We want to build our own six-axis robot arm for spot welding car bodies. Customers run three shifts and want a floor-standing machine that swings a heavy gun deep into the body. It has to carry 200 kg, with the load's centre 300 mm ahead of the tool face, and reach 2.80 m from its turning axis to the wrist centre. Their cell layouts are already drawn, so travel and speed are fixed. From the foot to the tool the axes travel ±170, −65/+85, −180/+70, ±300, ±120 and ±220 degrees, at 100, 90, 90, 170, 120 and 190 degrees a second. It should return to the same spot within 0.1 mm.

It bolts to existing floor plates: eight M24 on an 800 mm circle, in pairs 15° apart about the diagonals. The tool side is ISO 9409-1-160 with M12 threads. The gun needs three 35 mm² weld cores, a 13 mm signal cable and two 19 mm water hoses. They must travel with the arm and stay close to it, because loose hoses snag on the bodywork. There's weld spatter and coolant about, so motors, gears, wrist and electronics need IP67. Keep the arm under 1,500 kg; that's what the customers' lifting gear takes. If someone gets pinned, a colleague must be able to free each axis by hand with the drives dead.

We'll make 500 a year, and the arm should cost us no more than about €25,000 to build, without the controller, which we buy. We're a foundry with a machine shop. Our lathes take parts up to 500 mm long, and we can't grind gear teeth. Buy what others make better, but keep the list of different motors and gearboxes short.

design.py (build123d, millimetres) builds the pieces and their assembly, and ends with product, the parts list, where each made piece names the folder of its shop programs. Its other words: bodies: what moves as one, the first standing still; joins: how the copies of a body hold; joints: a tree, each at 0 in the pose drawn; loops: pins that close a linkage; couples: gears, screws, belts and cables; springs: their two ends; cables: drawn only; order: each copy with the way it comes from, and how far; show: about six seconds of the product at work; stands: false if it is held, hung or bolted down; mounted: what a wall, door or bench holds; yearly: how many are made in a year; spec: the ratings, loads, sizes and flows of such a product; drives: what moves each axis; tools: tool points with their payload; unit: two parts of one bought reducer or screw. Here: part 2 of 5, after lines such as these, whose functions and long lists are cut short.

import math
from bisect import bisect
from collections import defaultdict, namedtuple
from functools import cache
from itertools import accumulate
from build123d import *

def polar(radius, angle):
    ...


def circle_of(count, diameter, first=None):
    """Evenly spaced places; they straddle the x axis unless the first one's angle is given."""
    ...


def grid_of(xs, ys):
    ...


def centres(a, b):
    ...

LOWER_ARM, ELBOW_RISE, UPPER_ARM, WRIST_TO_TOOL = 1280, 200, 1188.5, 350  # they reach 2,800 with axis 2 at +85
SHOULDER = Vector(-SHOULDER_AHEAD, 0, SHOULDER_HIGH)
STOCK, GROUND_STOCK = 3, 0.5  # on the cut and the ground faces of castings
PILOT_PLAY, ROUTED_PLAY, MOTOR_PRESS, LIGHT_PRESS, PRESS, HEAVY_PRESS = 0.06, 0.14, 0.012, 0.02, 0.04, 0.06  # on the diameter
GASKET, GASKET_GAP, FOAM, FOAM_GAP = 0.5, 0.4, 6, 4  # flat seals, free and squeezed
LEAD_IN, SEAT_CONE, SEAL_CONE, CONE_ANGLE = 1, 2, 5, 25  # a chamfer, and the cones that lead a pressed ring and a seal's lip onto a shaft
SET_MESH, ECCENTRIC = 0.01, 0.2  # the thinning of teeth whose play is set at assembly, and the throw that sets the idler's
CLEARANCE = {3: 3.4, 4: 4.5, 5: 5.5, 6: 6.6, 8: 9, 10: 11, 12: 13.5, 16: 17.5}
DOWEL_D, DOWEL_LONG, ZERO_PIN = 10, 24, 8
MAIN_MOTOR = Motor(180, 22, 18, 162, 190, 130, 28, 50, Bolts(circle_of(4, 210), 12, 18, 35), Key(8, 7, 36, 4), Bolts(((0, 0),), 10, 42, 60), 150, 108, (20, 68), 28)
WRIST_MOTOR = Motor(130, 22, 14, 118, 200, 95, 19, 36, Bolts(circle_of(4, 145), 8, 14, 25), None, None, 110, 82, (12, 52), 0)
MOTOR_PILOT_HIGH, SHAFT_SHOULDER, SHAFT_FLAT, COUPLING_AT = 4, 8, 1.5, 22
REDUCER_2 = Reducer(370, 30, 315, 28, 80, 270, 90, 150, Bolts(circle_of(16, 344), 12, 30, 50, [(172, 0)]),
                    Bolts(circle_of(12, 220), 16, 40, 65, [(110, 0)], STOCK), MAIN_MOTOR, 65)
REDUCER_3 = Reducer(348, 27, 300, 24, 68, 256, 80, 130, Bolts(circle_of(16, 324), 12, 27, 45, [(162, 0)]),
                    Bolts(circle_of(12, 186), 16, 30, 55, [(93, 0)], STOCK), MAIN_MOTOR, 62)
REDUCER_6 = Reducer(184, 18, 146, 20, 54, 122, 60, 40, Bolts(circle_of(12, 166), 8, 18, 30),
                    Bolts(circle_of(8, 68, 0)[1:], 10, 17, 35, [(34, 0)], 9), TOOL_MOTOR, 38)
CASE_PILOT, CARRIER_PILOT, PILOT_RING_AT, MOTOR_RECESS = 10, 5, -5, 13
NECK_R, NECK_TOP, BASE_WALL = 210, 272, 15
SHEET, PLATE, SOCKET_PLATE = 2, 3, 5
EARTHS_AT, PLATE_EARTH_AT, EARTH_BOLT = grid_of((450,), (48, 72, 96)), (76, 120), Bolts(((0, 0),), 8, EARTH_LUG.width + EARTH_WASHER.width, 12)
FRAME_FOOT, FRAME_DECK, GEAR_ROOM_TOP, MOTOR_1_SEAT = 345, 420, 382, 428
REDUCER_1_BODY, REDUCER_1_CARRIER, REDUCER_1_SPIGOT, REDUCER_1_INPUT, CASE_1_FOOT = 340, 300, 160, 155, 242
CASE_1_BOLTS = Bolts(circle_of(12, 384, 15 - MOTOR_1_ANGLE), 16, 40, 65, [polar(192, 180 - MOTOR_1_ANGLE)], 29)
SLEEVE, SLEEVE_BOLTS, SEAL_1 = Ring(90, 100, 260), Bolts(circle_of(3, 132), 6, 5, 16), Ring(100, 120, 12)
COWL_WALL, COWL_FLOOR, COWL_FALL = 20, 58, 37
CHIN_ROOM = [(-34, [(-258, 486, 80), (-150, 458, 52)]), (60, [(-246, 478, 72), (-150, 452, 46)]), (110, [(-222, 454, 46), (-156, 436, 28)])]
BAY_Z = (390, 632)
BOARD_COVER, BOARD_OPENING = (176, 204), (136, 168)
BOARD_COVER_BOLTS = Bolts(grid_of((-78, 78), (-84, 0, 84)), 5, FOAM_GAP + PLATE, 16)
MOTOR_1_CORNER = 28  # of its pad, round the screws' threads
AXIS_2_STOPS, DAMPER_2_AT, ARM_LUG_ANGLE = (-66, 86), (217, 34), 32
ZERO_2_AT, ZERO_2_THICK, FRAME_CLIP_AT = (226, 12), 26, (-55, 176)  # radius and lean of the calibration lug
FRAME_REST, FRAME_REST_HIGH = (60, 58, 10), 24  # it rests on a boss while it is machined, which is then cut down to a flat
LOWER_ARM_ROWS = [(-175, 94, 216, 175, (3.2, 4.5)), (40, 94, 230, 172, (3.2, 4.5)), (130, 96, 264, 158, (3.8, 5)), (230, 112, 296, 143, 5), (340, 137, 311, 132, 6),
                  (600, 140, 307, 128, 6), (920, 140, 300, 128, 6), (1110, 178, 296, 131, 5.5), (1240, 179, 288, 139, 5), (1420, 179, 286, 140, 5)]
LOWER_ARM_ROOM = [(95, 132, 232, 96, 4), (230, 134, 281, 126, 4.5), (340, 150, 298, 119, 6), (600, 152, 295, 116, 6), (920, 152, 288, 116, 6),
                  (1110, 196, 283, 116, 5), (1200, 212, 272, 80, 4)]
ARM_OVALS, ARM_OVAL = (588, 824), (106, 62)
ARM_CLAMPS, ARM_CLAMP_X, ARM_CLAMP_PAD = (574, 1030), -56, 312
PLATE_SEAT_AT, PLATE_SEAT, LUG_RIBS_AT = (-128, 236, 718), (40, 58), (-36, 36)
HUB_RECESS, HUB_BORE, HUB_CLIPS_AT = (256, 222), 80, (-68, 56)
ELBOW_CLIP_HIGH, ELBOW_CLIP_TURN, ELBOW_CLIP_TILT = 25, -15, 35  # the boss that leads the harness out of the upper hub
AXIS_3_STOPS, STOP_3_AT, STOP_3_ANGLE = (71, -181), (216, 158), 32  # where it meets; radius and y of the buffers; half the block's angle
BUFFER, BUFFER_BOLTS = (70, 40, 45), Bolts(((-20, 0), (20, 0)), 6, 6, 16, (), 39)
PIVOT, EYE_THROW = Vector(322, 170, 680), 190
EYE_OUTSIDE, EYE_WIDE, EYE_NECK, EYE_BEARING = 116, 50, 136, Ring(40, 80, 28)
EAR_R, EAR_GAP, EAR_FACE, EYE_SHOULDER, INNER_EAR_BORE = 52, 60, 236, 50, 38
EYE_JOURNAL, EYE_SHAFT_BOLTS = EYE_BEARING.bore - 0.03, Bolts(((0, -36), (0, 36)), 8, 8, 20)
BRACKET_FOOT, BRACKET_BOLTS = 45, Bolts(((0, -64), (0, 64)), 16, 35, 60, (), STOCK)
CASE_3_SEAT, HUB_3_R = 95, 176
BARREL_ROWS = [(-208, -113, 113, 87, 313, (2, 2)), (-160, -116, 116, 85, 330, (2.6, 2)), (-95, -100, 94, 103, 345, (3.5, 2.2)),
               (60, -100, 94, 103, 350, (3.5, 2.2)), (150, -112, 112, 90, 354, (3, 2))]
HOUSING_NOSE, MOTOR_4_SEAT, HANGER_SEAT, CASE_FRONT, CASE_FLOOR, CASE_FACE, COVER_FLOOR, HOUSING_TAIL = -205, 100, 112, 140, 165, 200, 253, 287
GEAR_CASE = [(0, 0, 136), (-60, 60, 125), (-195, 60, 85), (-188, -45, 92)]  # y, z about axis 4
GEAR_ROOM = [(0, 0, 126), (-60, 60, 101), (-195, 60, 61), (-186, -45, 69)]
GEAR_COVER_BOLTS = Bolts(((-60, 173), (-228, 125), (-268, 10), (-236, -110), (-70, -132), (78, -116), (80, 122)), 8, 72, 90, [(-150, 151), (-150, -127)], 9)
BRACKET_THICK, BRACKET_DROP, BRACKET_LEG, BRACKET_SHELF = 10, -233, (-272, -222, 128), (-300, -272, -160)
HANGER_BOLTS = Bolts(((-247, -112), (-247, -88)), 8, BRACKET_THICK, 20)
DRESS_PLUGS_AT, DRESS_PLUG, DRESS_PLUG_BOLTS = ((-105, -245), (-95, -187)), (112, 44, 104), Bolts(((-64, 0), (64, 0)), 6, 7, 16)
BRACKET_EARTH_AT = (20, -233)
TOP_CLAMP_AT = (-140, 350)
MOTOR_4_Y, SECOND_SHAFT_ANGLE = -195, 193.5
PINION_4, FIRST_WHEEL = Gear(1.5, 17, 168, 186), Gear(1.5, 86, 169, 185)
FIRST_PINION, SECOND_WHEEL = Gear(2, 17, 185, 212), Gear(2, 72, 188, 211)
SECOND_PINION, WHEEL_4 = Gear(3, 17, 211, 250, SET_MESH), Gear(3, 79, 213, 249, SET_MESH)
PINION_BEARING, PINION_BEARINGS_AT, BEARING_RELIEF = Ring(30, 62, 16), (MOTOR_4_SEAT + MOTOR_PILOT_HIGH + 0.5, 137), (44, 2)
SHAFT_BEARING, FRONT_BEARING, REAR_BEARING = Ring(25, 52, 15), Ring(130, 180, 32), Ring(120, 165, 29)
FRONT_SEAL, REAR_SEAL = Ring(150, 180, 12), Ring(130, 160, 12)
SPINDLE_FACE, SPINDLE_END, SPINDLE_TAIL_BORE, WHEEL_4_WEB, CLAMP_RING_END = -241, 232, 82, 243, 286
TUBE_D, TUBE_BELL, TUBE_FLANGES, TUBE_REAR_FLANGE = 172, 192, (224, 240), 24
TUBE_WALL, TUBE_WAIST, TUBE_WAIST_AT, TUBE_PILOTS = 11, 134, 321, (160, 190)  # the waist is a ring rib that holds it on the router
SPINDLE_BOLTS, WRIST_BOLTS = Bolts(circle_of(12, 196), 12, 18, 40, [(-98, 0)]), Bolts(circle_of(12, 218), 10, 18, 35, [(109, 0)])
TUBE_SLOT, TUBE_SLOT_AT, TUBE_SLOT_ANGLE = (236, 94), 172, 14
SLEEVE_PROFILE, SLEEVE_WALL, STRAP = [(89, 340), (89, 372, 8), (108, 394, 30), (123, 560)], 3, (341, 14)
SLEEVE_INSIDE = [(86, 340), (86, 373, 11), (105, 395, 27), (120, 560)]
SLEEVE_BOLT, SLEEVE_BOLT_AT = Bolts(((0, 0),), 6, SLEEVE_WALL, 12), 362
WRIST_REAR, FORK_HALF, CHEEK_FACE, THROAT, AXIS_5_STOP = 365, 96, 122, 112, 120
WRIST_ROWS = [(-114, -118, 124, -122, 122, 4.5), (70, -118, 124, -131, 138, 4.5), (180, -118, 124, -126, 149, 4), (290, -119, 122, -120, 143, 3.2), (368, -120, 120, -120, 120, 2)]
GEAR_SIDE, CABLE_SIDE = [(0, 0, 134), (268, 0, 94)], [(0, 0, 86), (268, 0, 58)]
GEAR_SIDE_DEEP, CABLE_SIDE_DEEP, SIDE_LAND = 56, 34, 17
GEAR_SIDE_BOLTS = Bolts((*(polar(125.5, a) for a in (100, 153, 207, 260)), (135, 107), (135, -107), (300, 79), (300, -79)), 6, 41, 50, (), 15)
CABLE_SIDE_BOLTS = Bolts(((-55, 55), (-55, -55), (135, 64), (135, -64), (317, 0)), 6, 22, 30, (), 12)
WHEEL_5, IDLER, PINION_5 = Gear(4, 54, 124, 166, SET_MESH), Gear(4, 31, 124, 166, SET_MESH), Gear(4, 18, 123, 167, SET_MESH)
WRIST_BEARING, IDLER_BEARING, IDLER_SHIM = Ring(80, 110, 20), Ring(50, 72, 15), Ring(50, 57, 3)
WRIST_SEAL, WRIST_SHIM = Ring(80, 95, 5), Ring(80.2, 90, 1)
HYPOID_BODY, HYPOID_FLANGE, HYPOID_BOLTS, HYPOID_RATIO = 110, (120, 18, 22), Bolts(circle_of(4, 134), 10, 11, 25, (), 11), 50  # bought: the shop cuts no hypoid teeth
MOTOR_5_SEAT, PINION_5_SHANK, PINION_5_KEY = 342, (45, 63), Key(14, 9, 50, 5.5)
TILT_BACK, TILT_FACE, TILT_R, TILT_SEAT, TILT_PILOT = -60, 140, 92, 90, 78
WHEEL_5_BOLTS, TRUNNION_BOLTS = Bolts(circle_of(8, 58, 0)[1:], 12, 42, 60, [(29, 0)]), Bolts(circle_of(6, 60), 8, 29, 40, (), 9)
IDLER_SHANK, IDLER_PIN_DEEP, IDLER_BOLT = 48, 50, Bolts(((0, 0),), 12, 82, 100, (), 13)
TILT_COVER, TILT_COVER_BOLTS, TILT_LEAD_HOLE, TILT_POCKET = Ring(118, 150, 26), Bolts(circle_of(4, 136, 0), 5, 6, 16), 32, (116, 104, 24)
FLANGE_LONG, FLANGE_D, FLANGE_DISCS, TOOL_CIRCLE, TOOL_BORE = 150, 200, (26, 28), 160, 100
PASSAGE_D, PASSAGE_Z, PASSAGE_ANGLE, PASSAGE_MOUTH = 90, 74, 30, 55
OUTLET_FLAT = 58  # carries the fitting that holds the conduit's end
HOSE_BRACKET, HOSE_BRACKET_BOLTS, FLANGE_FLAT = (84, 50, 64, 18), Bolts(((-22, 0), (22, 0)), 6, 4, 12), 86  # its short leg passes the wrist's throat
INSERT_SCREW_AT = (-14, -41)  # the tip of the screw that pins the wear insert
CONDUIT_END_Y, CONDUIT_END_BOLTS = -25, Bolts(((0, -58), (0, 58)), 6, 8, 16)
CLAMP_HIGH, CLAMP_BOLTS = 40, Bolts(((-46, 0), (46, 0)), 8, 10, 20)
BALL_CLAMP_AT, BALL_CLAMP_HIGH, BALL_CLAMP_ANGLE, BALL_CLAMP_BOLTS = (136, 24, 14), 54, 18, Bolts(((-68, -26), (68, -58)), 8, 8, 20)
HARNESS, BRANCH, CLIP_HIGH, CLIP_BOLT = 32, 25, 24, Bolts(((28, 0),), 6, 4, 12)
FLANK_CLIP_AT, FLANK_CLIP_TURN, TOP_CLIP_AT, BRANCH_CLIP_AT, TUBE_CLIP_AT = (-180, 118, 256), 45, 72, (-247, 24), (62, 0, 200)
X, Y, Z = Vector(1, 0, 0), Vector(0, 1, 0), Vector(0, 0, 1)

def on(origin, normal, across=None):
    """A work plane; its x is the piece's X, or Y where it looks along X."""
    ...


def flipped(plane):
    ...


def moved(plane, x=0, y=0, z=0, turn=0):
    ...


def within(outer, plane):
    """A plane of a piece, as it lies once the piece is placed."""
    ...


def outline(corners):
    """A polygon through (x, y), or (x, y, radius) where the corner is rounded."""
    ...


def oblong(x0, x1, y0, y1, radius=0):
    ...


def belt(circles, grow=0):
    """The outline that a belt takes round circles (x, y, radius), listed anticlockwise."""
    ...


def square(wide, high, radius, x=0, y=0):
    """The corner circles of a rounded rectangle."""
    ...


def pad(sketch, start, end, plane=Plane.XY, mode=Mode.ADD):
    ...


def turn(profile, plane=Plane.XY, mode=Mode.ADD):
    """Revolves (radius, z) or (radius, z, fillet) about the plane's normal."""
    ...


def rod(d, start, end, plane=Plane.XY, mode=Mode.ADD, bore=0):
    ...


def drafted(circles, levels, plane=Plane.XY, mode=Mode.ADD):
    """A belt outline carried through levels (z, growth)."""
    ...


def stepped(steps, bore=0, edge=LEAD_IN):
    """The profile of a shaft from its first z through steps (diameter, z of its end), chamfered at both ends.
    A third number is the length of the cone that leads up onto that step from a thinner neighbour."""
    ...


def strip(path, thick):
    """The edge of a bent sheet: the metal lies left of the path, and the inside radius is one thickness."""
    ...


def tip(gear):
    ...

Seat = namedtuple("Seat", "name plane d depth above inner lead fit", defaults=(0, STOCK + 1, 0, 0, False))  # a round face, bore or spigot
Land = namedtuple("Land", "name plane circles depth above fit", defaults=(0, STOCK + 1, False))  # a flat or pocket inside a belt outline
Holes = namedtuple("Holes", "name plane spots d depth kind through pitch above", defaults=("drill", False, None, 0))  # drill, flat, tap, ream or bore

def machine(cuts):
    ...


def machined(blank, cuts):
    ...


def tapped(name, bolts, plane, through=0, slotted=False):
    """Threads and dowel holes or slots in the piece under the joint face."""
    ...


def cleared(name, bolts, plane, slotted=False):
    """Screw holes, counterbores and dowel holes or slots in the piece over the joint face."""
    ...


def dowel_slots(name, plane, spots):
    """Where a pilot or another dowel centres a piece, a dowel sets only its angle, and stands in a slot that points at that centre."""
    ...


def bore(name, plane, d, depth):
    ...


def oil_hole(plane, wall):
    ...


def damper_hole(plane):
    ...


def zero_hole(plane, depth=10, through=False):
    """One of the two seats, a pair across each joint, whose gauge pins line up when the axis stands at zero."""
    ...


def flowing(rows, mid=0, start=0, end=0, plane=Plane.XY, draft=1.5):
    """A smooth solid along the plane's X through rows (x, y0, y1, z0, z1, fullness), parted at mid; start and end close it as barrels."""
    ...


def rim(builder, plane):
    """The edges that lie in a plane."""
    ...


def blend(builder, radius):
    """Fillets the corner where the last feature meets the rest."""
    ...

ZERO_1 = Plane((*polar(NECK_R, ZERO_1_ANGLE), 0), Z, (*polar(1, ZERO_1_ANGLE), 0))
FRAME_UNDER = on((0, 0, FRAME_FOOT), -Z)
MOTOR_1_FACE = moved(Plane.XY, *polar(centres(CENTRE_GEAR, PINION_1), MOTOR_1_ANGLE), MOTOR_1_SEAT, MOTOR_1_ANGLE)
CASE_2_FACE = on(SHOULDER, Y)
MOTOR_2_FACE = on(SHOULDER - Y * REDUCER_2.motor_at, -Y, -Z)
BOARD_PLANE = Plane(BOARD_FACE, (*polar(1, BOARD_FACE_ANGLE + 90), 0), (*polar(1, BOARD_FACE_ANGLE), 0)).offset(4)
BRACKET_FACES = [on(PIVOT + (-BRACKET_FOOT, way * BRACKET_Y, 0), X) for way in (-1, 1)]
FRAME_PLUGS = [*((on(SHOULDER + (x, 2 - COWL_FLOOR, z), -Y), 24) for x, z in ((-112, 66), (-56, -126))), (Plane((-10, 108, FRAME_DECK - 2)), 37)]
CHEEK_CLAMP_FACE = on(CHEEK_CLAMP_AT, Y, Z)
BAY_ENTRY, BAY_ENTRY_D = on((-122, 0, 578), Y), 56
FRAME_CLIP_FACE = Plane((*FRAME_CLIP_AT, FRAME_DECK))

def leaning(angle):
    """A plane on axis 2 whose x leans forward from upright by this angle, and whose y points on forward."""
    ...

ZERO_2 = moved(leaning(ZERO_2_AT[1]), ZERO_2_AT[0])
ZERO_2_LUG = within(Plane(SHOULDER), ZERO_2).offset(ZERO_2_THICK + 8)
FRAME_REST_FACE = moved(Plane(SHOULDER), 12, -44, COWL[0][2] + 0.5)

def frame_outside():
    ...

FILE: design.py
def reducer_room(reducer, face):
    """The cored room for a reducer's back, and the way in for its motor's shaft."""
    r, floor, pilot, recess = reducer.body / 2 - STOCK, -reducer.back - 5, reducer.motor.pilot / 2 - STOCK, MOTOR_RECESS - reducer.motor_at
    turn([(0, 10), (r, 10), (r - 1, floor, 4), (30, floor), (30, recess), (pilot, recess), (pilot, -80), (0, -80)], face)


@cache
def frame_inside():
    with BuildPart() as room:
        turn([(0, 330), (REDUCER_1_BODY / 2 - STOCK, 330), (REDUCER_1_BODY / 2 - STOCK, 359), (140, 359), (139, GEAR_ROOM_TOP, 4), (53, GEAR_ROOM_TOP), (53, 440), (0, 440)])
        rod(68, -90, 10, MOTOR_1_FACE)
        reducer_room(REDUCER_2, CASE_2_FACE)
        with BuildPart() as pocket:
            pad(outline([(-300, -22, 8), (-300, -66, 8), (-250, -118, 10), (-88, -211, 10), (-88, -22, 10)]), 428, 606)
            rod(REDUCER_2.outside + 10, -COWL_FLOOR, 0, CASE_2_FACE, Mode.SUBTRACT)
        with BuildPart() as web:  # beside reducer 2
            pad(outline([(-215, 590), (-88, 590), (-88, 650, 20), (-110, 752), (-215, 752)]), 16, COWL_FLOOR - 16, Plane.XZ)
            rod(REDUCER_2.outside + 10, -COWL_FLOOR, 0, CASE_2_FACE, Mode.SUBTRACT)
        pad(belt(square(*BOARD_OPENING, 8)), -60, 10, BOARD_PLANE)
        loft([Plane.XZ.offset(-y) * belt(circles) for y, circles in CHIN_ROOM], ruled=True)
        rod(BAY_ENTRY_D, -40, 10, BAY_ENTRY)
    return room.part


def frame_blank():
    with BuildPart() as frame:
        add(frame_outside())
        drafted(square(MAIN_MOTOR.flange, MAIN_MOTOR.flange, 22), [(-10, 4), (STOCK, 2)], MOTOR_2_FACE)
        pad(belt(square(*FRAME_REST)), -10, FRAME_REST_HIGH, FRAME_REST_FACE)
    return frame.part


def motor_seat(name, motor, face, through=0, corner=24):
    return [Land(f"{name} seat", face, square(motor.flange + 6, motor.flange + 6, corner)),
            bore(f"{name} pilot", face, motor.pilot, MOTOR_PILOT_HIGH + 1), *tapped(name, motor.bolts, face, through)]


def case_seat(name, reducer, face, above=STOCK + 1):
    return [Seat(f"{name} seat", face, reducer.outside + 6, above=above), bore(f"{name} pilot", face, reducer.body, CASE_PILOT + 1), *tapped(name, reducer.case_bolts, face, slotted=True)]


MOTOR_2_LEAD, MOTOR_2_LEAD_HOLE = Plane((-262, -82, BAY_Z[1])), 25
FRAME_CUTS = [
    Seat("reducer 1 seat", FRAME_UNDER, 2 * NECK_R + 10),
    bore("reducer 1 pilot", FRAME_UNDER, REDUCER_1_BODY, CASE_PILOT + 1),
    bore("sleeve seal bore", on((0, 0, GEAR_ROOM_TOP), -Z), SEAL_1.outside, SEAL_1.width),
    *tapped("reducer 1", CASE_1_BOLTS, FRAME_UNDER, slotted=True),
    *motor_seat("motor 1", MAIN_MOTOR, MOTOR_1_FACE, corner=MOTOR_1_CORNER + 2),
    *case_seat("reducer 2", REDUCER_2, CASE_2_FACE),
    *motor_seat("motor 2", MAIN_MOTOR, MOTOR_2_FACE),
    *(cut for face in BRACKET_FACES for cut in (Land("bracket face", face, square(46, 180, 8)), *tapped("bracket", BRACKET_BOLTS, face))),
    Land("resting boss", within(FRAME_REST_FACE, on((0, -FRAME_REST[1] / 2, 15), -Y)), square(FRAME_REST[0] + 22, 30, 10), FRAME_REST[1] + 1),
    *(cut for plug in FRAME_PLUGS for cut in oil_hole(*plug)),
    *tapped("board cover", BOARD_COVER_BOLTS, BOARD_PLANE),
    *tapped("conduit clamp", CLAMP_BOLTS, CHEEK_CLAMP_FACE),
    *tapped("harness clip", CLIP_BOLT, FRAME_CLIP_FACE),
    zero_hole(moved(ZERO_1, FRAME_FOOT + 13, z=2)),
    zero_hole(ZERO_2_LUG, ZERO_2_THICK, True),
    Holes("motor 2 lead hole", MOTOR_2_LEAD, [(0, 0)], MOTOR_2_LEAD_HOLE, 28, through=True, above=1),
]


def make_frame():
    return machined(frame_blank() - frame_inside(), FRAME_CUTS)


# ======== Lower arm, about axis 2

UPRIGHT = Plane((0, 0, 0), Z, -X)
HUB_2_FACE = on((0, REDUCER_2.face, 0), Y)
HUB_3_FACE = on((0, CASE_3_SEAT + REDUCER_3.face, LOWER_ARM), Y)
PULL = (Vector(PIVOT.X, 0, PIVOT.Z) - SHOULDER).normalized()  # upright, the balancer pulls through axis 2
EYE = PULL * EYE_THROW + Y * PIVOT.Y
EAR = on((EYE.X, EAR_FACE, EYE.Z), Y)
ARM_CLAMP_FACES = [on((ARM_CLAMP_X, ARM_CLAMP_PAD, z), Y) for z in ARM_CLAMPS]
DAMPER_2_FACES = [Plane(p.from_local_coords((DAMPER_2_AT[0], 0, -DAMPER_2_AT[1])), Y, p.y_dir * way) for way in (-1, 1) for p in [leaning(way * ARM_LUG_ANGLE)]]
HUBS = ((HUB_2_FACE, REDUCER_2, HUB_RECESS[0]), (HUB_3_FACE, REDUCER_3, HUB_RECESS[1]))
HUB_FLOORS = [face.offset(reducer.carrier_bolts.grip + STOCK) for face, reducer, _ in HUBS]
ELBOW_CLIP_FOOT = moved(moved(HUB_FLOORS[1], turn=ELBOW_CLIP_TURN), y=HUB_CLIPS_AT[1])
HUB_CLIP_FACES = [moved(HUB_FLOORS[0], y=HUB_CLIPS_AT[0]), within(ELBOW_CLIP_FOOT, on(Z * ELBOW_CLIP_HIGH, Vector(0, *polar(1, 90 - ELBOW_CLIP_TILT))))]


def stop_3_block(wall, end_angle, deep):
    """The arc under axis 3 whose ends the buffers meet, or with a wall its core."""
    (r, y), (long, wide, _) = STOP_3_AT, BUFFER
    down, back = polar(1, end_angle)
    end = Plane((0, y, LOWER_ARM), (back, 0, -down), (down, 0, back))
    revolve(end * oblong(r - long / 2 + wall, r + long / 2 - wall, wall - wide / 2, deep, 4), Axis(end.origin, Y), 2 * end_angle)


def arm_body(rows, **ends):
    return flowing([(s, y0, y1, -half, half, n) for s, y0, y1, half, n in rows], plane=UPRIGHT, **ends)


@cache
def lower_arm_outside():
    with BuildPart() as lug:  # carries the axis 2 dampers
        (z0, x0), (z1, x1) = polar(185, ARM_LUG_ANGLE), polar(244, ARM_LUG_ANGLE)
        loft([Plane.XZ.offset(-y) * outline([(x0, z0), (x1, z1, 6), (62, top, 40), (-62, top, 40), (-x1, z1, 6), (-x0, z0)]) for y, top in ((12, 250), (70, 262), (165, 345))], ruled=True)
        for x in LUG_RIBS_AT:
            pad(outline([(18, 244), (150, 300), (150, 372), (18, 266, 6)]), x - 7, x + 7, Plane.YZ)
        rod(REDUCER_2.outside + 14, 0, 200, on((0, 0, 0), Y), Mode.SUBTRACT)
    with BuildPart() as ears:
        pad(belt([(EYE.X, EYE.Z, EAR_R), (40, -6, 112)]), -EAR_FACE + 2, -99, Plane.XZ)
        fillet(ears.edges().filter_by(Plane.XZ), 6)
    with BuildPart() as arm:
        add(arm_body(LOWER_ARM_ROWS, start=LOWER_ARM_ROWS[0][3], end=LOWER_ARM_ROWS[-1][3]))
        add([lug.part, ears.part])
        rod(2 * EAR_R - 14, -10, STOCK, EAR)
        for face, reducer, _ in HUBS:
            turn([(0, -STOCK), (reducer.carrier / 2 - 2, -STOCK), (reducer.carrier / 2, 28), (0, 28)], face)
        for face in ARM_CLAMP_FACES:
            drafted(square(120, 40, 18), [(-42, 4), (STOCK, 0)], face)
        stop_3_block(0, STOP_3_ANGLE, 70)
        drafted(square(*PLATE_SEAT, 5), [(-2, 0), (2, 2)], on(PLATE_SEAT_AT, -X), Mode.SUBTRACT)  # the sunk seat of the rating plate
    return arm.part


@cache
def lower_arm_inside():
    with BuildPart() as slot:  # the balancer's eye and rod swing in it
        rod(2 * EYE_THROW + 130, PIVOT.Y - EAR_GAP / 2, PIVOT.Y + EAR_GAP / 2, on((0, 0, 0), Y), bore=300)
        pad(outline([(0, 0), (120, -270), (330, -100), (300, 130)]), -300, 0, Plane.XZ, Mode.INTERSECT)
        rod(EYE_OUTSIDE + 16, -EAR_GAP / 2, EAR_GAP / 2, on(EYE, Y))
        pad(oblong(-90, 0, -40, 40), -EAR_GAP / 2, EAR_GAP / 2, on(EYE, Y, PULL))
    with BuildPart() as room:
        add(arm_body(LOWER_ARM_ROOM))
        for face, reducer, recess in HUBS:
            floor, pilot = reducer.carrier_bolts.grip + STOCK, reducer.spigot / 2 - STOCK
            turn([(0, -15), (pilot, -15), (pilot, 14), (HUB_BORE / 2, 14), (HUB_BORE / 2, floor), (recess / 2, floor, 4), (recess / 2 + 3, 190), (0, 190)], face)
        with BuildPart(mode=Mode.SUBTRACT):  # the sloping boss under the harness's clip
            drafted(square(54, 22, 6, 12), [(-1, 1), (2 * ELBOW_CLIP_HIGH, -1)], ELBOW_CLIP_FOOT)
            split(bisect_by=HUB_CLIP_FACES[1], keep=Keep.BOTTOM)
        for z in ARM_OVALS:
            reach = (ARM_OVAL[0] - ARM_OVAL[1]) / 2
            pad(belt([(0, z + way * reach, ARM_OVAL[1] / 2) for way in (1, -1)]), -190, -120, Plane.XZ)
        add(slot.part)
        stop_3_block(15, STOP_3_ANGLE - 8, 60)
        loft([Plane.XZ.offset(-y) * oblong(-half, half, low, top, 10) for y, half, low, top in ((28, 68, 207, 236), (72, 68, 206, 246), (124, 68, 204, 282), (152, 70, 170, 304))], ruled=True)  # inside the lug
    return room.part


LOWER_ARM_CUTS = [
    *(cut for face, reducer, _ in HUBS for cut in (Seat("hub face", flipped(face), reducer.carrier + 4), bore("hub pilot", flipped(face), reducer.spigot, CARRIER_PILOT + 1),
                                                   *cleared("hub", reducer.carrier_bolts, face, slotted=True))),
    Seat("ear face", EAR, 2 * EAR_R - 8),
    Holes("outer ear bore", EAR, [(0, 0)], EYE_SHOULDER, EAR_FACE - PIVOT.Y - EAR_GAP / 2, "bore", True),
    Holes("inner ear bore", on(EYE - Y * (EAR_GAP / 2), Y), [(0, 0)], INNER_EAR_BORE, 34, "bore"),
    *tapped("eye shaft", EYE_SHAFT_BOLTS, EAR),
    *(cut for face in ARM_CLAMP_FACES for cut in (Land("clamp pad", face, square(126, 46, 10)), *tapped("conduit clamp", CLAMP_BOLTS, face))),
    Holes("equipment threads", on((0, 142, ARM_OVALS[0] - 12), -Y), grid_of((-75, 75), (-75, 75)), 12, 18, "tap", True, above=3),
    Holes("lifting eye thread", on((-143, 190, 225), -X), [(0, 0)], 16, 26, "tap", True, above=4),
    *map(damper_hole, DAMPER_2_FACES),
    *(hole for face in HUB_CLIP_FACES for hole in tapped("harness clip", CLIP_BOLT, face)),
    zero_hole(ZERO_2.offset(-12)),
    zero_hole(on((LOWER_ARM_ROWS[-1][3] - 1, 215, LOWER_ARM), X)),
]


def make_lower_arm():
    return machined(lower_arm_outside() - lower_arm_inside(), LOWER_ARM_CUTS)


# ======== Arm housing, about axis 3

AXIS_4 = on((0, 0, ELBOW_RISE), X)
CASE_3_FACE = on((0, CASE_3_SEAT, 0), Y)
MOTOR_3_FACE = on((0, CASE_3_SEAT - REDUCER_3.motor_at, 0), -Y)
MOTOR_4_FACE = on((MOTOR_4_SEAT, MOTOR_4_Y, ELBOW_RISE), -X)
HANGER_FACE = on((HANGER_SEAT, 0, 0), -X)
TOP_CLAMP_FACE = Plane((TOP_CLAMP_AT[0], 0, TOP_CLAMP_AT[1]))
HOUSING_CLIP_FACES = [moved(on(FLANK_CLIP_AT, Y), turn=FLANK_CLIP_TURN), moved(TOP_CLAMP_FACE, TOP_CLIP_AT)]
FRONT_BEARING_AT = HOUSING_NOSE + FRONT_SEAL.width + 4
HOUSING_PLUGS, HOUSING_WAIST = [moved(MOTOR_3_FACE, *at, -8) for at in ((0, -116), (-112, 40))], 140


def crossing(a, from_a, b, from_b):
    """The place at these distances from a and b, to the right of the way from a to b."""
    apart = math.dist(a, b)
    angle = math.atan2(b[1] - a[1], b[0] - a[0]) - math.acos((from_a**2 + apart**2 - from_b**2) / (2 * from_a * apart))
    return a[0] + from_a * math.cos(angle), a[1] + from_a * math.sin(angle)


SECOND_SHAFT_AT = polar(centres(WHEEL_4, SECOND_PINION), SECOND_SHAFT_ANGLE)
FIRST_SHAFT_AT = crossing(SECOND_SHAFT_AT, centres(SECOND_WHEEL, FIRST_PINION), (MOTOR_4_Y, 0), centres(FIRST_WHEEL, PINION_4))
SHAFT_SEATS = (FIRST_SHAFT_AT, SECOND_SHAFT_AT)
PINION_SHOULDER = PINION_BEARINGS_AT[1] + PINION_BEARING.width - MOTOR_4_SEAT
BUFFER_FACES = [Plane((STOP_3_AT[0] * c, STOP_3_AT[1], STOP_3_AT[0] * s), (c, 0, s), (-way * s, 0, way * c)).offset(-BUFFER[2])
                for stop, way in zip(AXIS_3_STOPS, (1, -1)) for c, s in [polar(1, -90 - way * STOP_3_ANGLE - stop)]]


def buffer_lug():
    """It grows out of hub and barrel, and passes over the spindle's flange."""
    (a, b), (e, d) = ([(p.X, p.Z) for way in (-1, 1) for p in [moved(face, way * BUFFER[0] / 2).origin]] for face in BUFFER_FACES)
    head, half = [a, b, (b[0], b[1] + 34), d, e], BUFFER[1] / 2
    root, waist = [(-140, 70), (-200, 104), (-200, 140), (-165, 188), (-100, 120)], [(-158, 74), (-203, 88), (-203, 152), (-168, 192), (-122, 128)]
    loft([Plane.XZ.offset(-y) * outline(corners) for y, corners in ((50, root), (100, waist), (STOP_3_AT[1] - half - 2, head), (STOP_3_AT[1] + half, head))], ruled=True)


def gear_case(plane, deep, edge):
    """Half of the axis 4 gear case, from its joint face, with a boss for each of the last three screws."""
    way = math.copysign(1, deep)
    with BuildPart() as case:
        drafted(GEAR_CASE, [(-way * STOCK, 0), (deep, -3)], plane)
        fillet(rim(case, plane.offset(deep)), edge)
        for x, y in GEAR_COVER_BOLTS.spots[-3:]:
            drafted([(x, y, 13), (0.8 * x, 0.8 * y, 18)], [(-way * STOCK, 2), (deep - way * 6, 0)], plane)
    return case.part

@cache
def arm_housing_outside():
    with BuildPart() as housing:
        add(flowing(BARREL_ROWS, ELBOW_RISE))
        turn([(0, STOCK), (HUB_3_R, STOCK), (HUB_3_R - 2, 6 - REDUCER_3.motor_at, 24), (0, 6 - REDUCER_3.motor_at)], CASE_3_FACE)
        drafted(square(MAIN_MOTOR.flange, MAIN_MOTOR.flange, 22), [(-10, 3), (STOCK, 1)], MOTOR_3_FACE)
        add(gear_case(AXIS_4.offset(CASE_FACE), CASE_FRONT - CASE_FACE, 14))
        pad(oblong(CASE_FRONT + 10, CASE_FACE - 2, -30, 50, 6), -10, 0, on((0, -281, ELBOW_RISE), -Y))  # it rests on this flat while it is machined
        drafted(square(WRIST_MOTOR.flange, WRIST_MOTOR.flange, 22), [(-52, 4), (STOCK, 2)], MOTOR_4_FACE)
        drafted(square(36, 70, 10, -247, -108), [(-50, 2), (STOCK, 0)], HANGER_FACE)
        buffer_lug()
        drafted(square(176, 40, 18, 28), [(-40, 4), (0, 0)], TOP_CLAMP_FACE)
        drafted(square(56, 26, 8, 12), [(-34, 3), (0, 0)], HOUSING_CLIP_FACES[0])
        for x, y in grid_of((-40, 90), (-42, 42)):  # bosses for an extra load
            turn([(0, 320), (19, 320), (16, 358, 3), (0, 358)], Plane((x, y, 0)))
    return housing.part


@cache
def arm_housing_inside():
    front, rear = FRONT_BEARING_AT + FRONT_BEARING.width - STOCK, CASE_FLOOR - REAR_BEARING.width + STOCK
    with BuildPart() as room:
        drafted(GEAR_ROOM, [(CASE_FLOOR, -2), (CASE_FACE + 10, 0)], AXIS_4)
        fillet(rim(room, AXIS_4.offset(CASE_FLOOR)), 4)
        a, b = FRONT_BEARING.outside / 2 - STOCK, REAR_BEARING.outside / 2 - STOCK
        turn([(0, -220), (a, -220), (a, front), (82, front), (82, -135), (HOUSING_WAIST / 2, -110), (HOUSING_WAIST / 2, 110), (76, rear), (b, rear), (b, 180), (0, 180)], AXIS_4)
        pad(oblong(-78, 73, 0, 128, 46), -80, 115, AXIS_4)
        reducer_room(REDUCER_3, CASE_3_FACE)
        seat, floor = PINION_BEARING.outside / 2 - STOCK, STOCK - PINION_SHOULDER
        turn([(0, -75), (seat - 3, -75), (seat - 3, floor), (seat, floor), (seat, 10), (0, 10)], MOTOR_4_FACE)
    return room.part


ARM_HOUSING_CUTS = [
    *case_seat("reducer 3", REDUCER_3, CASE_3_FACE, 30),
    *motor_seat("motor 3", MAIN_MOTOR, MOTOR_3_FACE),
    *(cut for plug in HOUSING_PLUGS for cut in oil_hole(plug, 26)),
    Seat("nose", flipped(AXIS_4.offset(HOUSING_NOSE)), 236),
    bore("front bearing seat", flipped(AXIS_4.offset(HOUSING_NOSE)), FRONT_BEARING.outside - PRESS, FRONT_BEARING_AT + FRONT_BEARING.width - HOUSING_NOSE),
    Land("hanger face", HANGER_FACE, square(44, 64, 10, -247, -100)),
    *motor_seat("motor 4", WRIST_MOTOR, MOTOR_4_FACE),
    bore("pinion bearing seat", MOTOR_4_FACE.offset(-MOTOR_PILOT_HIGH - 1), PINION_BEARING.outside, PINION_SHOULDER - MOTOR_PILOT_HIGH - 1),
    *tapped("hanger", HANGER_BOLTS, HANGER_FACE),
    Land("cover face", AXIS_4.offset(CASE_FACE), [(y, z, r + 28) for y, z, r in GEAR_CASE]),
    bore("rear bearing seat", AXIS_4.offset(CASE_FLOOR), REAR_BEARING.outside - PRESS, REAR_BEARING.width),
    *(bore("countershaft bearing seat", moved(AXIS_4, *at, CASE_FLOOR), SHAFT_BEARING.outside - LIGHT_PRESS, SHAFT_BEARING.width) for at in SHAFT_SEATS),
    *(Seat("inner ring relief", moved(AXIS_4, *at, CASE_FLOOR - SHAFT_BEARING.width), *BEARING_RELIEF) for at in SHAFT_SEATS),
    tapped("cover", GEAR_COVER_BOLTS, AXIS_4.offset(CASE_FACE))[0],
    *(bore("cover dowel", moved(AXIS_4, *at, CASE_FACE), DOWEL_D, DOWEL_LONG / 2) for at in GEAR_COVER_BOLTS.dowels),
    *tapped("conduit clamp", CLAMP_BOLTS, TOP_CLAMP_FACE),
    *(hole for face in BUFFER_FACES for hole in tapped("buffer", BUFFER_BOLTS, face)),
    *(hole for face in HOUSING_CLIP_FACES for hole in tapped("harness clip", CLIP_BOLT, face)),
    zero_hole(on((HUB_3_R - 1, 68, 0), X)),
    zero_hole(on((HOUSING_NOSE + 12, 116, ELBOW_RISE), Y)),
    Holes("extra load threads", Plane.XY.offset(358), grid_of((-40, 90), (-42, 42)), 12, 18, "tap"),
]


def make_arm_housing():
    return machined(arm_housing_outside() - arm_housing_inside(), ARM_HOUSING_CUTS)


GEAR_COVER_TOP, GEAR_COVER_FLOOR = HOUSING_TAIL - CASE_FACE, COVER_FLOOR - CASE_FACE
GEAR_COVER_PLUGS = [Plane((*at, GEAR_COVER_TOP - 8)) for at in ((-215, 55), (-175, -90))]
GEAR_COVER_DOWELS = [Vector(at) for at in GEAR_COVER_BOLTS.dowels]
UNDERSIDE = flipped(Plane.XY)


def gear_cover_outside():
    with BuildPart() as cover:
        add(gear_case(Plane.XY, GEAR_COVER_TOP - 6, 20))
        turn([(0, 70), (98, 70), (94, GEAR_COVER_TOP + STOCK), (0, GEAR_COVER_TOP + STOCK)])
        blend(cover, 4)
    return cover.part


def gear_cover_inside():
    roof, boss = GEAR_COVER_TOP - 17, SHAFT_BEARING.outside / 2 + 10
    with BuildPart() as room:
        drafted(GEAR_ROOM, [(-STOCK - 20, 0), (-STOCK, 1), (roof, -1)])
        fillet(rim(room, Plane.XY.offset(roof)), 10)
        for at in SHAFT_SEATS:  # bearing bosses
            turn([(23, GEAR_COVER_FLOOR), (boss, GEAR_COVER_FLOOR), (boss + 2, 80), (21, 80)], Plane((*at, 0)), Mode.SUBTRACT)
        turn([(0, 40), (72, 40), (69, 105), (0, 105)])
    return room.part


GEAR_COVER_CUTS = [
    Land("joint face", UNDERSIDE, [(y, -z, r + 28) for y, z, r in GEAR_CASE[::-1]]),
    *(bore("countershaft bearing seat", on((*at, GEAR_COVER_FLOOR), -Z), SHAFT_BEARING.outside - PRESS, SHAFT_BEARING.width) for at in SHAFT_SEATS),
    Seat("seal boss", Plane.XY.offset(GEAR_COVER_TOP), 196),
    bore("seal bore", Plane.XY.offset(GEAR_COVER_TOP), REAR_SEAL.outside, REAR_SEAL.width + 2),
    *cleared("cover", GEAR_COVER_BOLTS._replace(dowels=GEAR_COVER_BOLTS.dowels[:1]), Plane.XY),
    *dowel_slots("cover", on(GEAR_COVER_DOWELS[0], -Z, GEAR_COVER_DOWELS[1] - GEAR_COVER_DOWELS[0]), [(math.dist(*GEAR_COVER_BOLTS.dowels), 0)]),
    *(cut for plug in GEAR_COVER_PLUGS for cut in oil_hole(plug, 10)),
]


def make_gear_cover():
    return machined(gear_cover_outside() - gear_cover_inside(), GEAR_COVER_CUTS)


def flat_seal(outsides, opening, holes, thick=GASKET):
    """A sheet inside belt outlines, with an opening and holes (places, diameter)."""
    with BuildPart() as seal:
        for circles in outsides:
            pad(belt(circles), 0, thick)
        if opening:
            pad(belt(opening), 0, thick, mode=Mode.SUBTRACT)
        for spots, d in holes:
            with Locations(*spots):
                Hole(d / 2)
    return seal.part


def make_gear_cover_gasket():
    lugs = [[(x, y, 15), (0.8 * x, 0.8 * y, 20)] for x, y in GEAR_COVER_BOLTS.spots[-3:]]
    return flat_seal([GEAR_CASE, *lugs], GEAR_ROOM, [(GEAR_COVER_BOLTS.spots, CLEARANCE[GEAR_COVER_BOLTS.size]), (GEAR_COVER_BOLTS.dowels, DOWEL_D + 0.5)])


BRACKET_PATH = [(BRACKET_SHELF[0], 0), (HANGER_SEAT, 0), (HANGER_SEAT, BRACKET_LEG[2] - BRACKET_DROP)]
BRACKET_EARTH = moved(Plane.XY, *BRACKET_EARTH_AT, BRACKET_THICK, 180)
BRANCH_CLIP_FACE = Plane((HANGER_SEAT, BRANCH_CLIP_AT[0], BRANCH_CLIP_AT[1] - BRACKET_DROP), -Z, X)
BRACKET_THREADS = [*(hole for at in DRESS_PLUGS_AT for hole in tapped("dress connector", DRESS_PLUG_BOLTS, Plane((*at, BRACKET_THICK)), BRACKET_THICK)),
                   *tapped("earth", EARTH_BOLT, BRACKET_EARTH, BRACKET_THICK), *tapped("branch clip", CLIP_BOLT, BRANCH_CLIP_FACE, BRACKET_THICK)]


def connector_bracket_blank():
    _, left, right = BRACKET_SHELF
    with BuildPart() as bracket:
        pad(strip(BRACKET_PATH, BRACKET_THICK), -right, -left, Plane.XZ)
        pad(outline([(10, right), (70, BRACKET_LEG[1], 20), (130, BRACKET_LEG[1]), (130, right)]), 0, 400, mode=Mode.SUBTRACT)
        machine(cleared("hanger", HANGER_BOLTS, moved(HANGER_FACE, y=BRACKET_DROP)))
    return bracket.part


def make_connector_bracket():
    return machined(connector_bracket_blank(), BRACKET_THREADS)


# ======== Upper-arm tube; it is bolted to its spindle because the lathe takes 500

TUBE_LONG = UPPER_ARM + SPINDLE_FACE - WRIST_REAR
TUBE_FRONT = Plane.XY.offset(TUBE_LONG)
SLEEVE_SCREW = on((0, TUBE_D / 2, SLEEVE_BOLT_AT), Y)
TUBE_CLIP_FACE = on(TUBE_CLIP_AT, -X)


def tube_outside():
    rear, front, r, bell = TUBE_REAR_FLANGE, TUBE_LONG - WRIST_BOLTS.grip - 2, TUBE_D / 2, TUBE_BELL / 2
    with BuildPart() as tube:
        turn([(0, -STOCK), (TUBE_FLANGES[0] / 2, -STOCK), (TUBE_FLANGES[0] / 2, rear), (r, rear + 1, 3), (r, 382, 60), (bell, 415, 60), (bell, front - 1, 3),
              (TUBE_FLANGES[1] / 2, front), (TUBE_FLANGES[1] / 2, TUBE_LONG + STOCK), (98, TUBE_LONG + STOCK), (98, TUBE_LONG + 8), (0, TUBE_LONG + 8)])
    return tube.part


def tube_inside():
    r, bell, reach = TUBE_D / 2 - TUBE_WALL, TUBE_BELL / 2 - TUBE_WALL, (TUBE_SLOT[0] - TUBE_SLOT[1]) / 2
    with BuildPart() as room:
        turn([(0, -20), (r, -20), (r, TUBE_WAIST_AT - 11, 4), (TUBE_WAIST / 2, TUBE_WAIST_AT - 7, 3), (TUBE_WAIST / 2, TUBE_WAIST_AT + 7, 3), (r, TUBE_WAIST_AT + 11, 4),
              (r, 384, 50), (bell, 417, 50), (bell, TUBE_LONG + 20), (0, TUBE_LONG + 20)])
        drafted(square(56, 26, 8, 12), [(-16, 6), (0, 0)], TUBE_CLIP_FACE, Mode.SUBTRACT)  # a pad for the wrist harness's clip, reached through the slot
        pad(belt([(0, way * reach, TUBE_SLOT[1] / 2) for way in (1, -1)]), 0, 100, on((0, 0, TUBE_SLOT_AT), -X))  # the conduit leaves here
    return room.part


TUBE_CUTS = [
    Seat("rear face", UNDERSIDE, TUBE_FLANGES[0] + 4),
    bore("spindle pilot", UNDERSIDE, TUBE_PILOTS[0], CARRIER_PILOT + 1),
    Seat("spigot face", TUBE_FRONT.offset(CARRIER_PILOT), TUBE_FLANGES[1]),
    Seat("wrist spigot", TUBE_FRONT.offset(CARRIER_PILOT), TUBE_FLANGES[1] + 4, CARRIER_PILOT, inner=TUBE_PILOTS[1] - ROUTED_PLAY, lead=LEAD_IN, fit=True),
    Seat("front flange back", flipped(TUBE_FRONT.offset(-WRIST_BOLTS.grip)), TUBE_FLANGES[1] + 4, above=6, inner=TUBE_BELL + 8),
    *tapped("spindle", SPINDLE_BOLTS, flipped(moved(Plane.XY, turn=-TUBE_SLOT_ANGLE)), TUBE_REAR_FLANGE + 1),
    *cleared("wrist", WRIST_BOLTS, flipped(moved(TUBE_FRONT, turn=-TUBE_SLOT_ANGLE))),
    *tapped("branch clip", CLIP_BOLT, TUBE_CLIP_FACE),
    *(Holes("cover thread", within(moved(Plane.XY, turn=half - TUBE_SLOT_ANGLE), SLEEVE_SCREW), [(0, 0)], SLEEVE_BOLT.size, TUBE_WALL + 1, "tap", True, above=1) for half in (0, 180)),
]


def make_arm_tube():
    return machined(tube_outside() - tube_inside(), TUBE_CUTS)


TUBE_COVER_CUTS = [Holes("screw hole", SLEEVE_SCREW.offset(SLEEVE_WALL), [(0, 0)], CLEARANCE[SLEEVE_BOLT.size], SLEEVE_WALL + 1, through=True)]


def make_tube_cover():
    """One half of the sleeve that the conduit slides on."""
    with BuildPart() as cover:
        turn(SLEEVE_PROFILE + SLEEVE_INSIDE[::-1])
        split(bisect_by=Plane.XZ.offset(-0.5), keep=Keep.BOTTOM)
        machine(TUBE_COVER_CUTS)
    return cover.part


# ======== Wrist, about its centre

AXIS_5 = Plane.XZ
GEAR_FACE, CABLE_FACE = AXIS_5.offset(CHEEK_FACE), on((0, CHEEK_FACE, 0), Y)
WRIST_FACE, MOTOR_5_FACE = on((WRIST_REAR, 0, 0), X), on((MOTOR_5_SEAT, 0, 0), X)
IDLER_X = centres(WHEEL_5, IDLER)
HYPOID_X = IDLER_X + centres(IDLER, PINION_5)
HYPOID_SEAT, IDLER_PIN_SEAT = moved(GEAR_FACE, HYPOID_X, z=-HYPOID_FLANGE[2]), moved(GEAR_FACE, IDLER_X, ECCENTRIC)
WRIST_LIP, WRIST_BEARING_AT = WRIST_SEAL.outside - 2 * STOCK, CHEEK_FACE - WRIST_BEARING.width
ZERO_5_AT = 98  # ahead of axis 5, through the right cheek into the tilting body
WRIST_ROOM_FLOOR, CLAMPING_HOLES, CLAMPING_HOLE = on((208, 0, 0), X), circle_of(6, 72, 0), 8  # they hold it on the mill and are plugged after
MOTOR_6_LEAD, MOTOR_6_LEAD_HOLE = moved(MOTOR_5_FACE, 76), 20
THROAT_FACES = [Plane(Vector(s, 0, -way * c) * THROAT, (c, 0, way * s), (-s, 0, way * c)) for way in (1, -1) for c, s in [polar(1, 180 - AXIS_5_STOP)]]
DAMPER_5_FACES = [moved(face, 120) for face in THROAT_FACES]


@cache
def wrist_housing_outside():
    nose, (far, _, high) = THROAT / polar(1, 180 - AXIS_5_STOP)[1], THROAT_FACES[0].from_local_coords((280, 0))
    with BuildPart() as wrist:
        add(flowing(WRIST_ROWS, start=-WRIST_ROWS[0][0]))
        drafted(GEAR_SIDE, [(-70, -14), (-24, 0), (STOCK, 0)], GEAR_FACE)
        drafted(CABLE_SIDE, [(-24, 3), (STOCK + 1, 0)], CABLE_FACE)
        for way in (-1, 1):  # it stands on these flats while it is machined
            pad(oblong(-11, 11, -28, 28, 4), -30, 0, on((-GEAR_SIDE[0][2] - 1, way * (FORK_HALF + 12), 0), -X))
        pad(outline([(nose, 0, 20), (far, high), (-200, high), (-200, -high), (far, -high)]), -FORK_HALF, FORK_HALF, AXIS_5, Mode.SUBTRACT)
    return wrist.part


@cache
def wrist_housing_inside():
    with BuildPart() as room:
        pad(oblong(-72, 100, -100, 108, 60), WRIST_ROOM_FLOOR.origin.X, MOTOR_5_SEAT - 15, on((0, 0, 0), X))
        fillet(room.edges().filter_by(Plane.YZ), 6)
        for face in (GEAR_FACE, CABLE_FACE):
            r, floor = WRIST_BEARING.outside / 2 - STOCK, STOCK - WRIST_BEARING.width
            turn([(0, -30), (WRIST_LIP / 2, -30), (WRIST_LIP / 2, floor), (r, floor), (r, 10), (0, 10)], face)
        rod(HYPOID_BODY - 2 * STOCK, -56, 10, moved(GEAR_FACE, HYPOID_X))
        pad(belt([(268, 0, 36), (240, 0, 28)]), -40, 10, CABLE_FACE)
        turn([(0, -20), (44, -20), (44, STOCK), (TUBE_PILOTS[1] / 2 - STOCK, STOCK), (TUBE_PILOTS[1] / 2 - STOCK, 40), (0, 40)], MOTOR_5_FACE)
    return room.part


WRIST_HOUSING_CUTS = [
    Land("gear cover face", GEAR_FACE, [(x, y, r + 3) for x, y, r in GEAR_SIDE]),
    Land("cable cover face", CABLE_FACE, square(484, 220, 30, 122), above=STOCK + 2),
    *(bore("axis 5 bearing seat", face, WRIST_BEARING.outside - PRESS, WRIST_BEARING.width) for face in (GEAR_FACE, CABLE_FACE)),
    *(bore("axis 5 seal seat", face.offset(-WRIST_BEARING.width), WRIST_SEAL.outside, WRIST_BEARING_AT - FORK_HALF + 1) for face in (GEAR_FACE, CABLE_FACE)),
    Land("gearbox pocket", moved(GEAR_FACE, HYPOID_X), square(HYPOID_FLANGE[0] + 1, *HYPOID_FLANGE[:2]), HYPOID_FLANGE[2], fit=True),
    bore("gearbox pilot", HYPOID_SEAT, HYPOID_BODY, 34),
    bore("idler pin seat", IDLER_PIN_SEAT, IDLER_SHANK, IDLER_PIN_DEEP + 0.5),
    *tapped("idler pin", IDLER_BOLT, IDLER_PIN_SEAT.offset(-IDLER_PIN_DEEP)),
    zero_hole(moved(CABLE_FACE, -ZERO_5_AT), CHEEK_FACE - FORK_HALF, True),
    *tapped("gearbox", HYPOID_BOLTS, HYPOID_SEAT),
    *tapped("gear cover", GEAR_SIDE_BOLTS, GEAR_FACE),
    *tapped("cable cover", CABLE_SIDE_BOLTS, CABLE_FACE),
    Seat("rear face", WRIST_FACE, TUBE_FLANGES[1] + 16),
    bore("tube pilot", WRIST_FACE, TUBE_PILOTS[1], CARRIER_PILOT + 1),
    Seat("motor 5 seat", MOTOR_5_FACE, 176),
    *motor_seat("motor 5", WRIST_MOTOR, MOTOR_5_FACE, 15)[1:],
    Holes("motor 6 lead hole", MOTOR_6_LEAD, [(0, 0)], MOTOR_6_LEAD_HOLE, 16, through=True),
    Holes("clamping holes", WRIST_ROOM_FLOOR, CLAMPING_HOLES, CLAMPING_HOLE, 82, through=True),
    *tapped("tube", WRIST_BOLTS, WRIST_FACE),
    *map(damper_hole, DAMPER_5_FACES),
]


def make_wrist_housing():
    return machined(wrist_housing_outside() - wrist_housing_inside(), WRIST_HOUSING_CUTS)


def side_cover(circles, deep, crown):
    with BuildPart() as cover:
        drafted(circles, [(-STOCK, 0), (deep, -2)])
        fillet(rim(cover, Plane.XY.offset(deep)), crown)
    return cover.part


def side_room(circles, deep):
    with BuildPart() as room:
        drafted(circles, [(-STOCK - 20, -SIDE_LAND - 1), (-STOCK, -SIDE_LAND), (deep, -SIDE_LAND - 1.5)])
        fillet(rim(room, Plane.XY.offset(deep)), 4)
    return room.part


BALL_CLAMP_FACE = moved(Plane.XY.offset(GEAR_SIDE_DEEP), *BALL_CLAMP_AT, BALL_CLAMP_ANGLE)
WRIST_PLUGS = [Plane((*at, GEAR_SIDE_DEEP + 4)) for at in ((262, -46), (0, 0))]


def wrist_gear_cover_inside():
    return side_room(GEAR_SIDE, GEAR_SIDE_DEEP - 9)


def wrist_gear_cover_outside():
    with BuildPart() as cover:
        add(side_cover(GEAR_SIDE, GEAR_SIDE_DEEP, 26))
        turn([(0, 40), (70, 40), (60, GEAR_SIDE_DEEP + 5, 4), (0, GEAR_SIDE_DEEP + 5)])  # boss over axis 5
        turn([(0, -8), (18, -8), (15, 2), (0, 2)], WRIST_PLUGS[0])
        for spot in BALL_CLAMP_BOLTS.spots:  # they keep the clamp's threads out of the oil
            turn([(0, -18), (12, -18), (11, 2), (0, 2)], moved(BALL_CLAMP_FACE, *spot))
    return cover.part


WRIST_GEAR_COVER_CUTS = [Land("joint face", UNDERSIDE, [(x, y, r + 8) for x, y, r in GEAR_SIDE]), *cleared("cover", GEAR_SIDE_BOLTS, Plane.XY),
                         Holes("ball clamp faces", BALL_CLAMP_FACE.offset(2), BALL_CLAMP_BOLTS.spots, 24, 2, "flat", above=1), *tapped("ball clamp", BALL_CLAMP_BOLTS, BALL_CLAMP_FACE),
                         *(cut for plug in WRIST_PLUGS for cut in oil_hole(plug, 13))]


def make_wrist_gear_cover():
    return machined(wrist_gear_cover_outside() - wrist_gear_cover_inside(), WRIST_GEAR_COVER_CUTS)


def wrist_cable_cover_inside():
    return side_room(CABLE_SIDE, CABLE_SIDE_DEEP - 5)


def wrist_cable_cover_outside():
    return side_cover(CABLE_SIDE, CABLE_SIDE_DEEP, 22)


WRIST_CABLE_COVER_CUTS = [Land("joint face", UNDERSIDE, [(x, y, r + 8) for x, y, r in CABLE_SIDE]), *cleared("cover", CABLE_SIDE_BOLTS, Plane.XY)]


def make_wrist_cable_cover():
    return machined(wrist_cable_cover_outside() - wrist_cable_cover_inside(), WRIST_CABLE_COVER_CUTS)


def side_gasket(circles, bolts):
    return flat_seal([circles], [(x, y, r - SIDE_LAND) for x, y, r in circles], [(bolts.spots, CLEARANCE[bolts.size])])


def make_wrist_gear_gasket():
    return side_gasket(GEAR_SIDE, GEAR_SIDE_BOLTS)


def make_wrist_cable_gasket():
    return side_gasket(CABLE_SIDE, CABLE_SIDE_BOLTS)


# The tilting body's z is axis 6, its x is axis 5
TILT_SIDES = [Plane(X * way * TILT_SEAT, -Z, X * way) for way in (-1, 1)]
TILT_COVER_FACE = UNDERSIDE.offset(-TILT_BACK)


def tilting_body_outside():
    with BuildPart() as body:
        turn([(0, TILT_BACK - STOCK), (74, TILT_BACK - STOCK), (81, TILT_BACK + 6, 12), (86, 0, 200), (86, 70, 60), (TILT_R, 96, 40), (TILT_R, TILT_FACE + STOCK), (0, TILT_FACE + STOCK)], moved(Plane.XY, turn=90))
        for side in TILT_SIDES:
            turn([(0, -40), (50, -40), (47, 4 + STOCK), (0, 4 + STOCK)], side)
    return body.part


def tilting_body_inside():
    with BuildPart() as room:
        pad(belt(square(*TILT_POCKET)), -80, 80)
        turn([(0, 74), (REDUCER_6.body / 2 - STOCK, 74, 5), (REDUCER_6.body / 2 - STOCK, 160), (0, 160)])
    return room.part


TILTING_BODY_CUTS = [
    Seat("back", TILT_COVER_FACE, 180),
    *case_seat("reducer 6", REDUCER_6, Plane.XY.offset(TILT_FACE)),
    *(cut for side in TILT_SIDES for cut in (Seat("side face", side.offset(4), 100), bore("trunnion pilot", side.offset(4), TILT_PILOT, 4))),
    Holes("lead hole", TILT_SIDES[1], [(0, 0)], TILT_LEAD_HOLE, 33, through=True),
    *tapped("cover", TILT_COVER_BOLTS, TILT_COVER_FACE),
    zero_hole(on((TILT_R, 0, ZERO_5_AT), X)),
    zero_hole(on((0, -TILT_R, TILT_FACE - 14), -Y)),
    *tapped("axis 5 wheel", WHEEL_5_BOLTS, TILT_SIDES[0]),
    *tapped("trunnion", TRUNNION_BOLTS, TILT_SIDES[1]),
]


def make_tilting_body():
    return machined(tilting_body_outside() - tilting_body_inside(), TILTING_BODY_CUTS)


def tilt_cover_profile():
    r, rim_r, deep, flange = TILT_COVER.bore / 2, TILT_COVER.outside / 2, TILT_COVER.width, TILT_COVER_BOLTS.grip
    return [(r + LEAD_IN, 0), (rim_r, 0), (rim_r, flange), (r + PLATE, flange), (r + PLATE, deep + PLATE, 3), (0, deep + PLATE), (0, deep), (r, deep), (r, LEAD_IN)]


TILT_COVER_CUTS = cleared("cover", TILT_COVER_BOLTS, Plane.XY)


def make_tilt_cover():
    # shuts the tilting body over motor 6 and its plugs
    return turned(tilt_cover_profile(), TILT_COVER_CUTS)


def make_tilt_gasket():
    with BuildPart() as seal:
        rod(TILT_COVER.outside, 0, GASKET)
        pad(belt(square(*TILT_POCKET)), 0, GASKET, mode=Mode.SUBTRACT)
        with Locations(*TILT_COVER_BOLTS.spots):
            Hole(CLEARANCE[TILT_COVER_BOLTS.size] / 2)
    return seal.part


TOOL_FACE = Plane.XY.offset(FLANGE_LONG)
PASSAGE, OUTLET = on((-PASSAGE_MOUTH, 0, PASSAGE_Z), -X), on((OUTLET_FLAT, 0, PASSAGE_Z), X, Z)
HOSE_BRACKET_FACE = Plane((0, -FLANGE_FLAT, PASSAGE_Z), Z, -Y)
INSERT_SCREW = on((*INSERT_SCREW_AT, PASSAGE_Z), -Y)
TOOL_HOLES = circle_of(12, TOOL_CIRCLE, -90 - PASSAGE_ANGLE)


def hollow_flange_outside():
    low, high, r = FLANGE_DISCS[0], FLANGE_LONG - FLANGE_DISCS[1], FLANGE_D / 2
    with BuildPart() as flange:
        turn([(0, -STOCK), (r - 3, -STOCK), (r - 3, low - 4), (r - 7, low), (r - 7, high - 4), (r + STOCK, high), (r + STOCK, FLANGE_LONG + STOCK), (0, FLANGE_LONG + STOCK)])
        pad(oblong(-150, -PASSAGE_MOUTH - STOCK, low, high, 12), -120, 120, Plane.XZ, Mode.SUBTRACT)  # the hose's inlet
        pad(oblong(OUTLET_FLAT, 150, low, high, 4), -120, 120, Plane.XZ, Mode.SUBTRACT)
        pad(oblong(-44, 44, -60, 60), 0, 20, HOSE_BRACKET_FACE, Mode.SUBTRACT)
    return flange.part


def hollow_flange_inside():
    with BuildPart() as room:
        rod(PASSAGE_D - 2 * STOCK, -170, 10, PASSAGE)
        rod(TOOL_BORE - 8, FLANGE_DISCS[0], FLANGE_LONG + 20)
        rod(24, -20, 40)
    return room.part


HOLLOW_FLANGE_CUTS = [
    Seat("wrist face", UNDERSIDE, FLANGE_D),
    bore("reducer pilot", UNDERSIDE, REDUCER_6.spigot, CARRIER_PILOT + 1),
    Seat("tool face", TOOL_FACE, FLANGE_D + 12),
    Seat("tool disc rim", TOOL_FACE, FLANGE_D + 44, FLANGE_DISCS[1] + 2, inner=FLANGE_D, lead=LEAD_IN, fit=True),
    bore("centring bore", TOOL_FACE, TOOL_BORE, 10),
    Holes("tool threads", TOOL_FACE, TOOL_HOLES[1:], 12, 18, "tap"),
    Holes("tool dowel hole", TOOL_FACE, TOOL_HOLES[:1], 12, 15, "ream"),
    *cleared("reducer", REDUCER_6.carrier_bolts, Plane.XY),
    Seat("insert seat", PASSAGE, PASSAGE_D, 70, above=14, fit=True),
    *tapped("hose bracket", HOSE_BRACKET_BOLTS, HOSE_BRACKET_FACE),
    *tapped("conduit end", CONDUIT_END_BOLTS, OUTLET),
    Holes("insert screw way", INSERT_SCREW.offset(FLANGE_FLAT + INSERT_SCREW_AT[1]), [(0, 0)], CLEARANCE[8], 25),
    Holes("insert screw thread", INSERT_SCREW.offset(20), [(0, 0)], 8, 17, "tap", True),
    zero_hole(within(moved(Plane.XY, turn=-PASSAGE_ANGLE), on((0, 3 - FLANGE_D / 2, 11), -Y))),
]


def make_hollow_flange():
    return machined(hollow_flange_outside() - hollow_flange_inside(), HOLLOW_FLANGE_CUTS)


WEAR_INSERT_PROFILE = [(40, -70), (PASSAGE_D / 2 - 1, -70), (PASSAGE_D / 2 + 0.04, -68), (PASSAGE_D / 2 + 0.04, 12), (43.5, 12), (40, 2, 20)]
WEAR_INSERT_CUTS = [Holes("screw hole", on((-PASSAGE_D / 2, 0, -PASSAGE_MOUTH - INSERT_SCREW_AT[0]), -X), [(0, 0)], CLEARANCE[8], 6, through=True, above=1)]


def make_wear_insert():
    with BuildPart() as insert:
        turn(WEAR_INSERT_PROFILE)
        machine(WEAR_INSERT_CUTS)
    return insert.part


HOSE_BRACKET_PATH = [(-HOSE_BRACKET[0] / 2, HOSE_BRACKET[3]), (-HOSE_BRACKET[0] / 2, 0), (HOSE_BRACKET[0] / 2, 0), (HOSE_BRACKET[0] / 2, HOSE_BRACKET[2])]


def make_hose_bracket():
    with BuildPart() as bracket:
        pad(strip(HOSE_BRACKET_PATH, HOSE_BRACKET_BOLTS.grip), -HOSE_BRACKET[1] / 2, HOSE_BRACKET[1] / 2, Plane.XZ)
        machine(cleared("bracket", HOSE_BRACKET_BOLTS, Plane.XY))
    return bracket.part


# ======== Gears and shafts
# The teeth are drawn as ground. They are hobbed with stock on each flank and hardened here; the shop has no gear grinder, so a gear works grinds them from their ground seats
# The last mesh of axis 4 and both meshes of axis 5 are set to 0.02 of play; the spur trains then have 1.7 and 1.3 minutes of arc
# On axis 4 nothing is adjusted: second countershafts are ground in classes 0.01 of tooth thickness apart, and one is picked for the measured wheel and centres of the bores

def wheel_profile(gear, bore):
    return stepped([gear.start, (tip(gear), gear.end)], bore, 0.5)
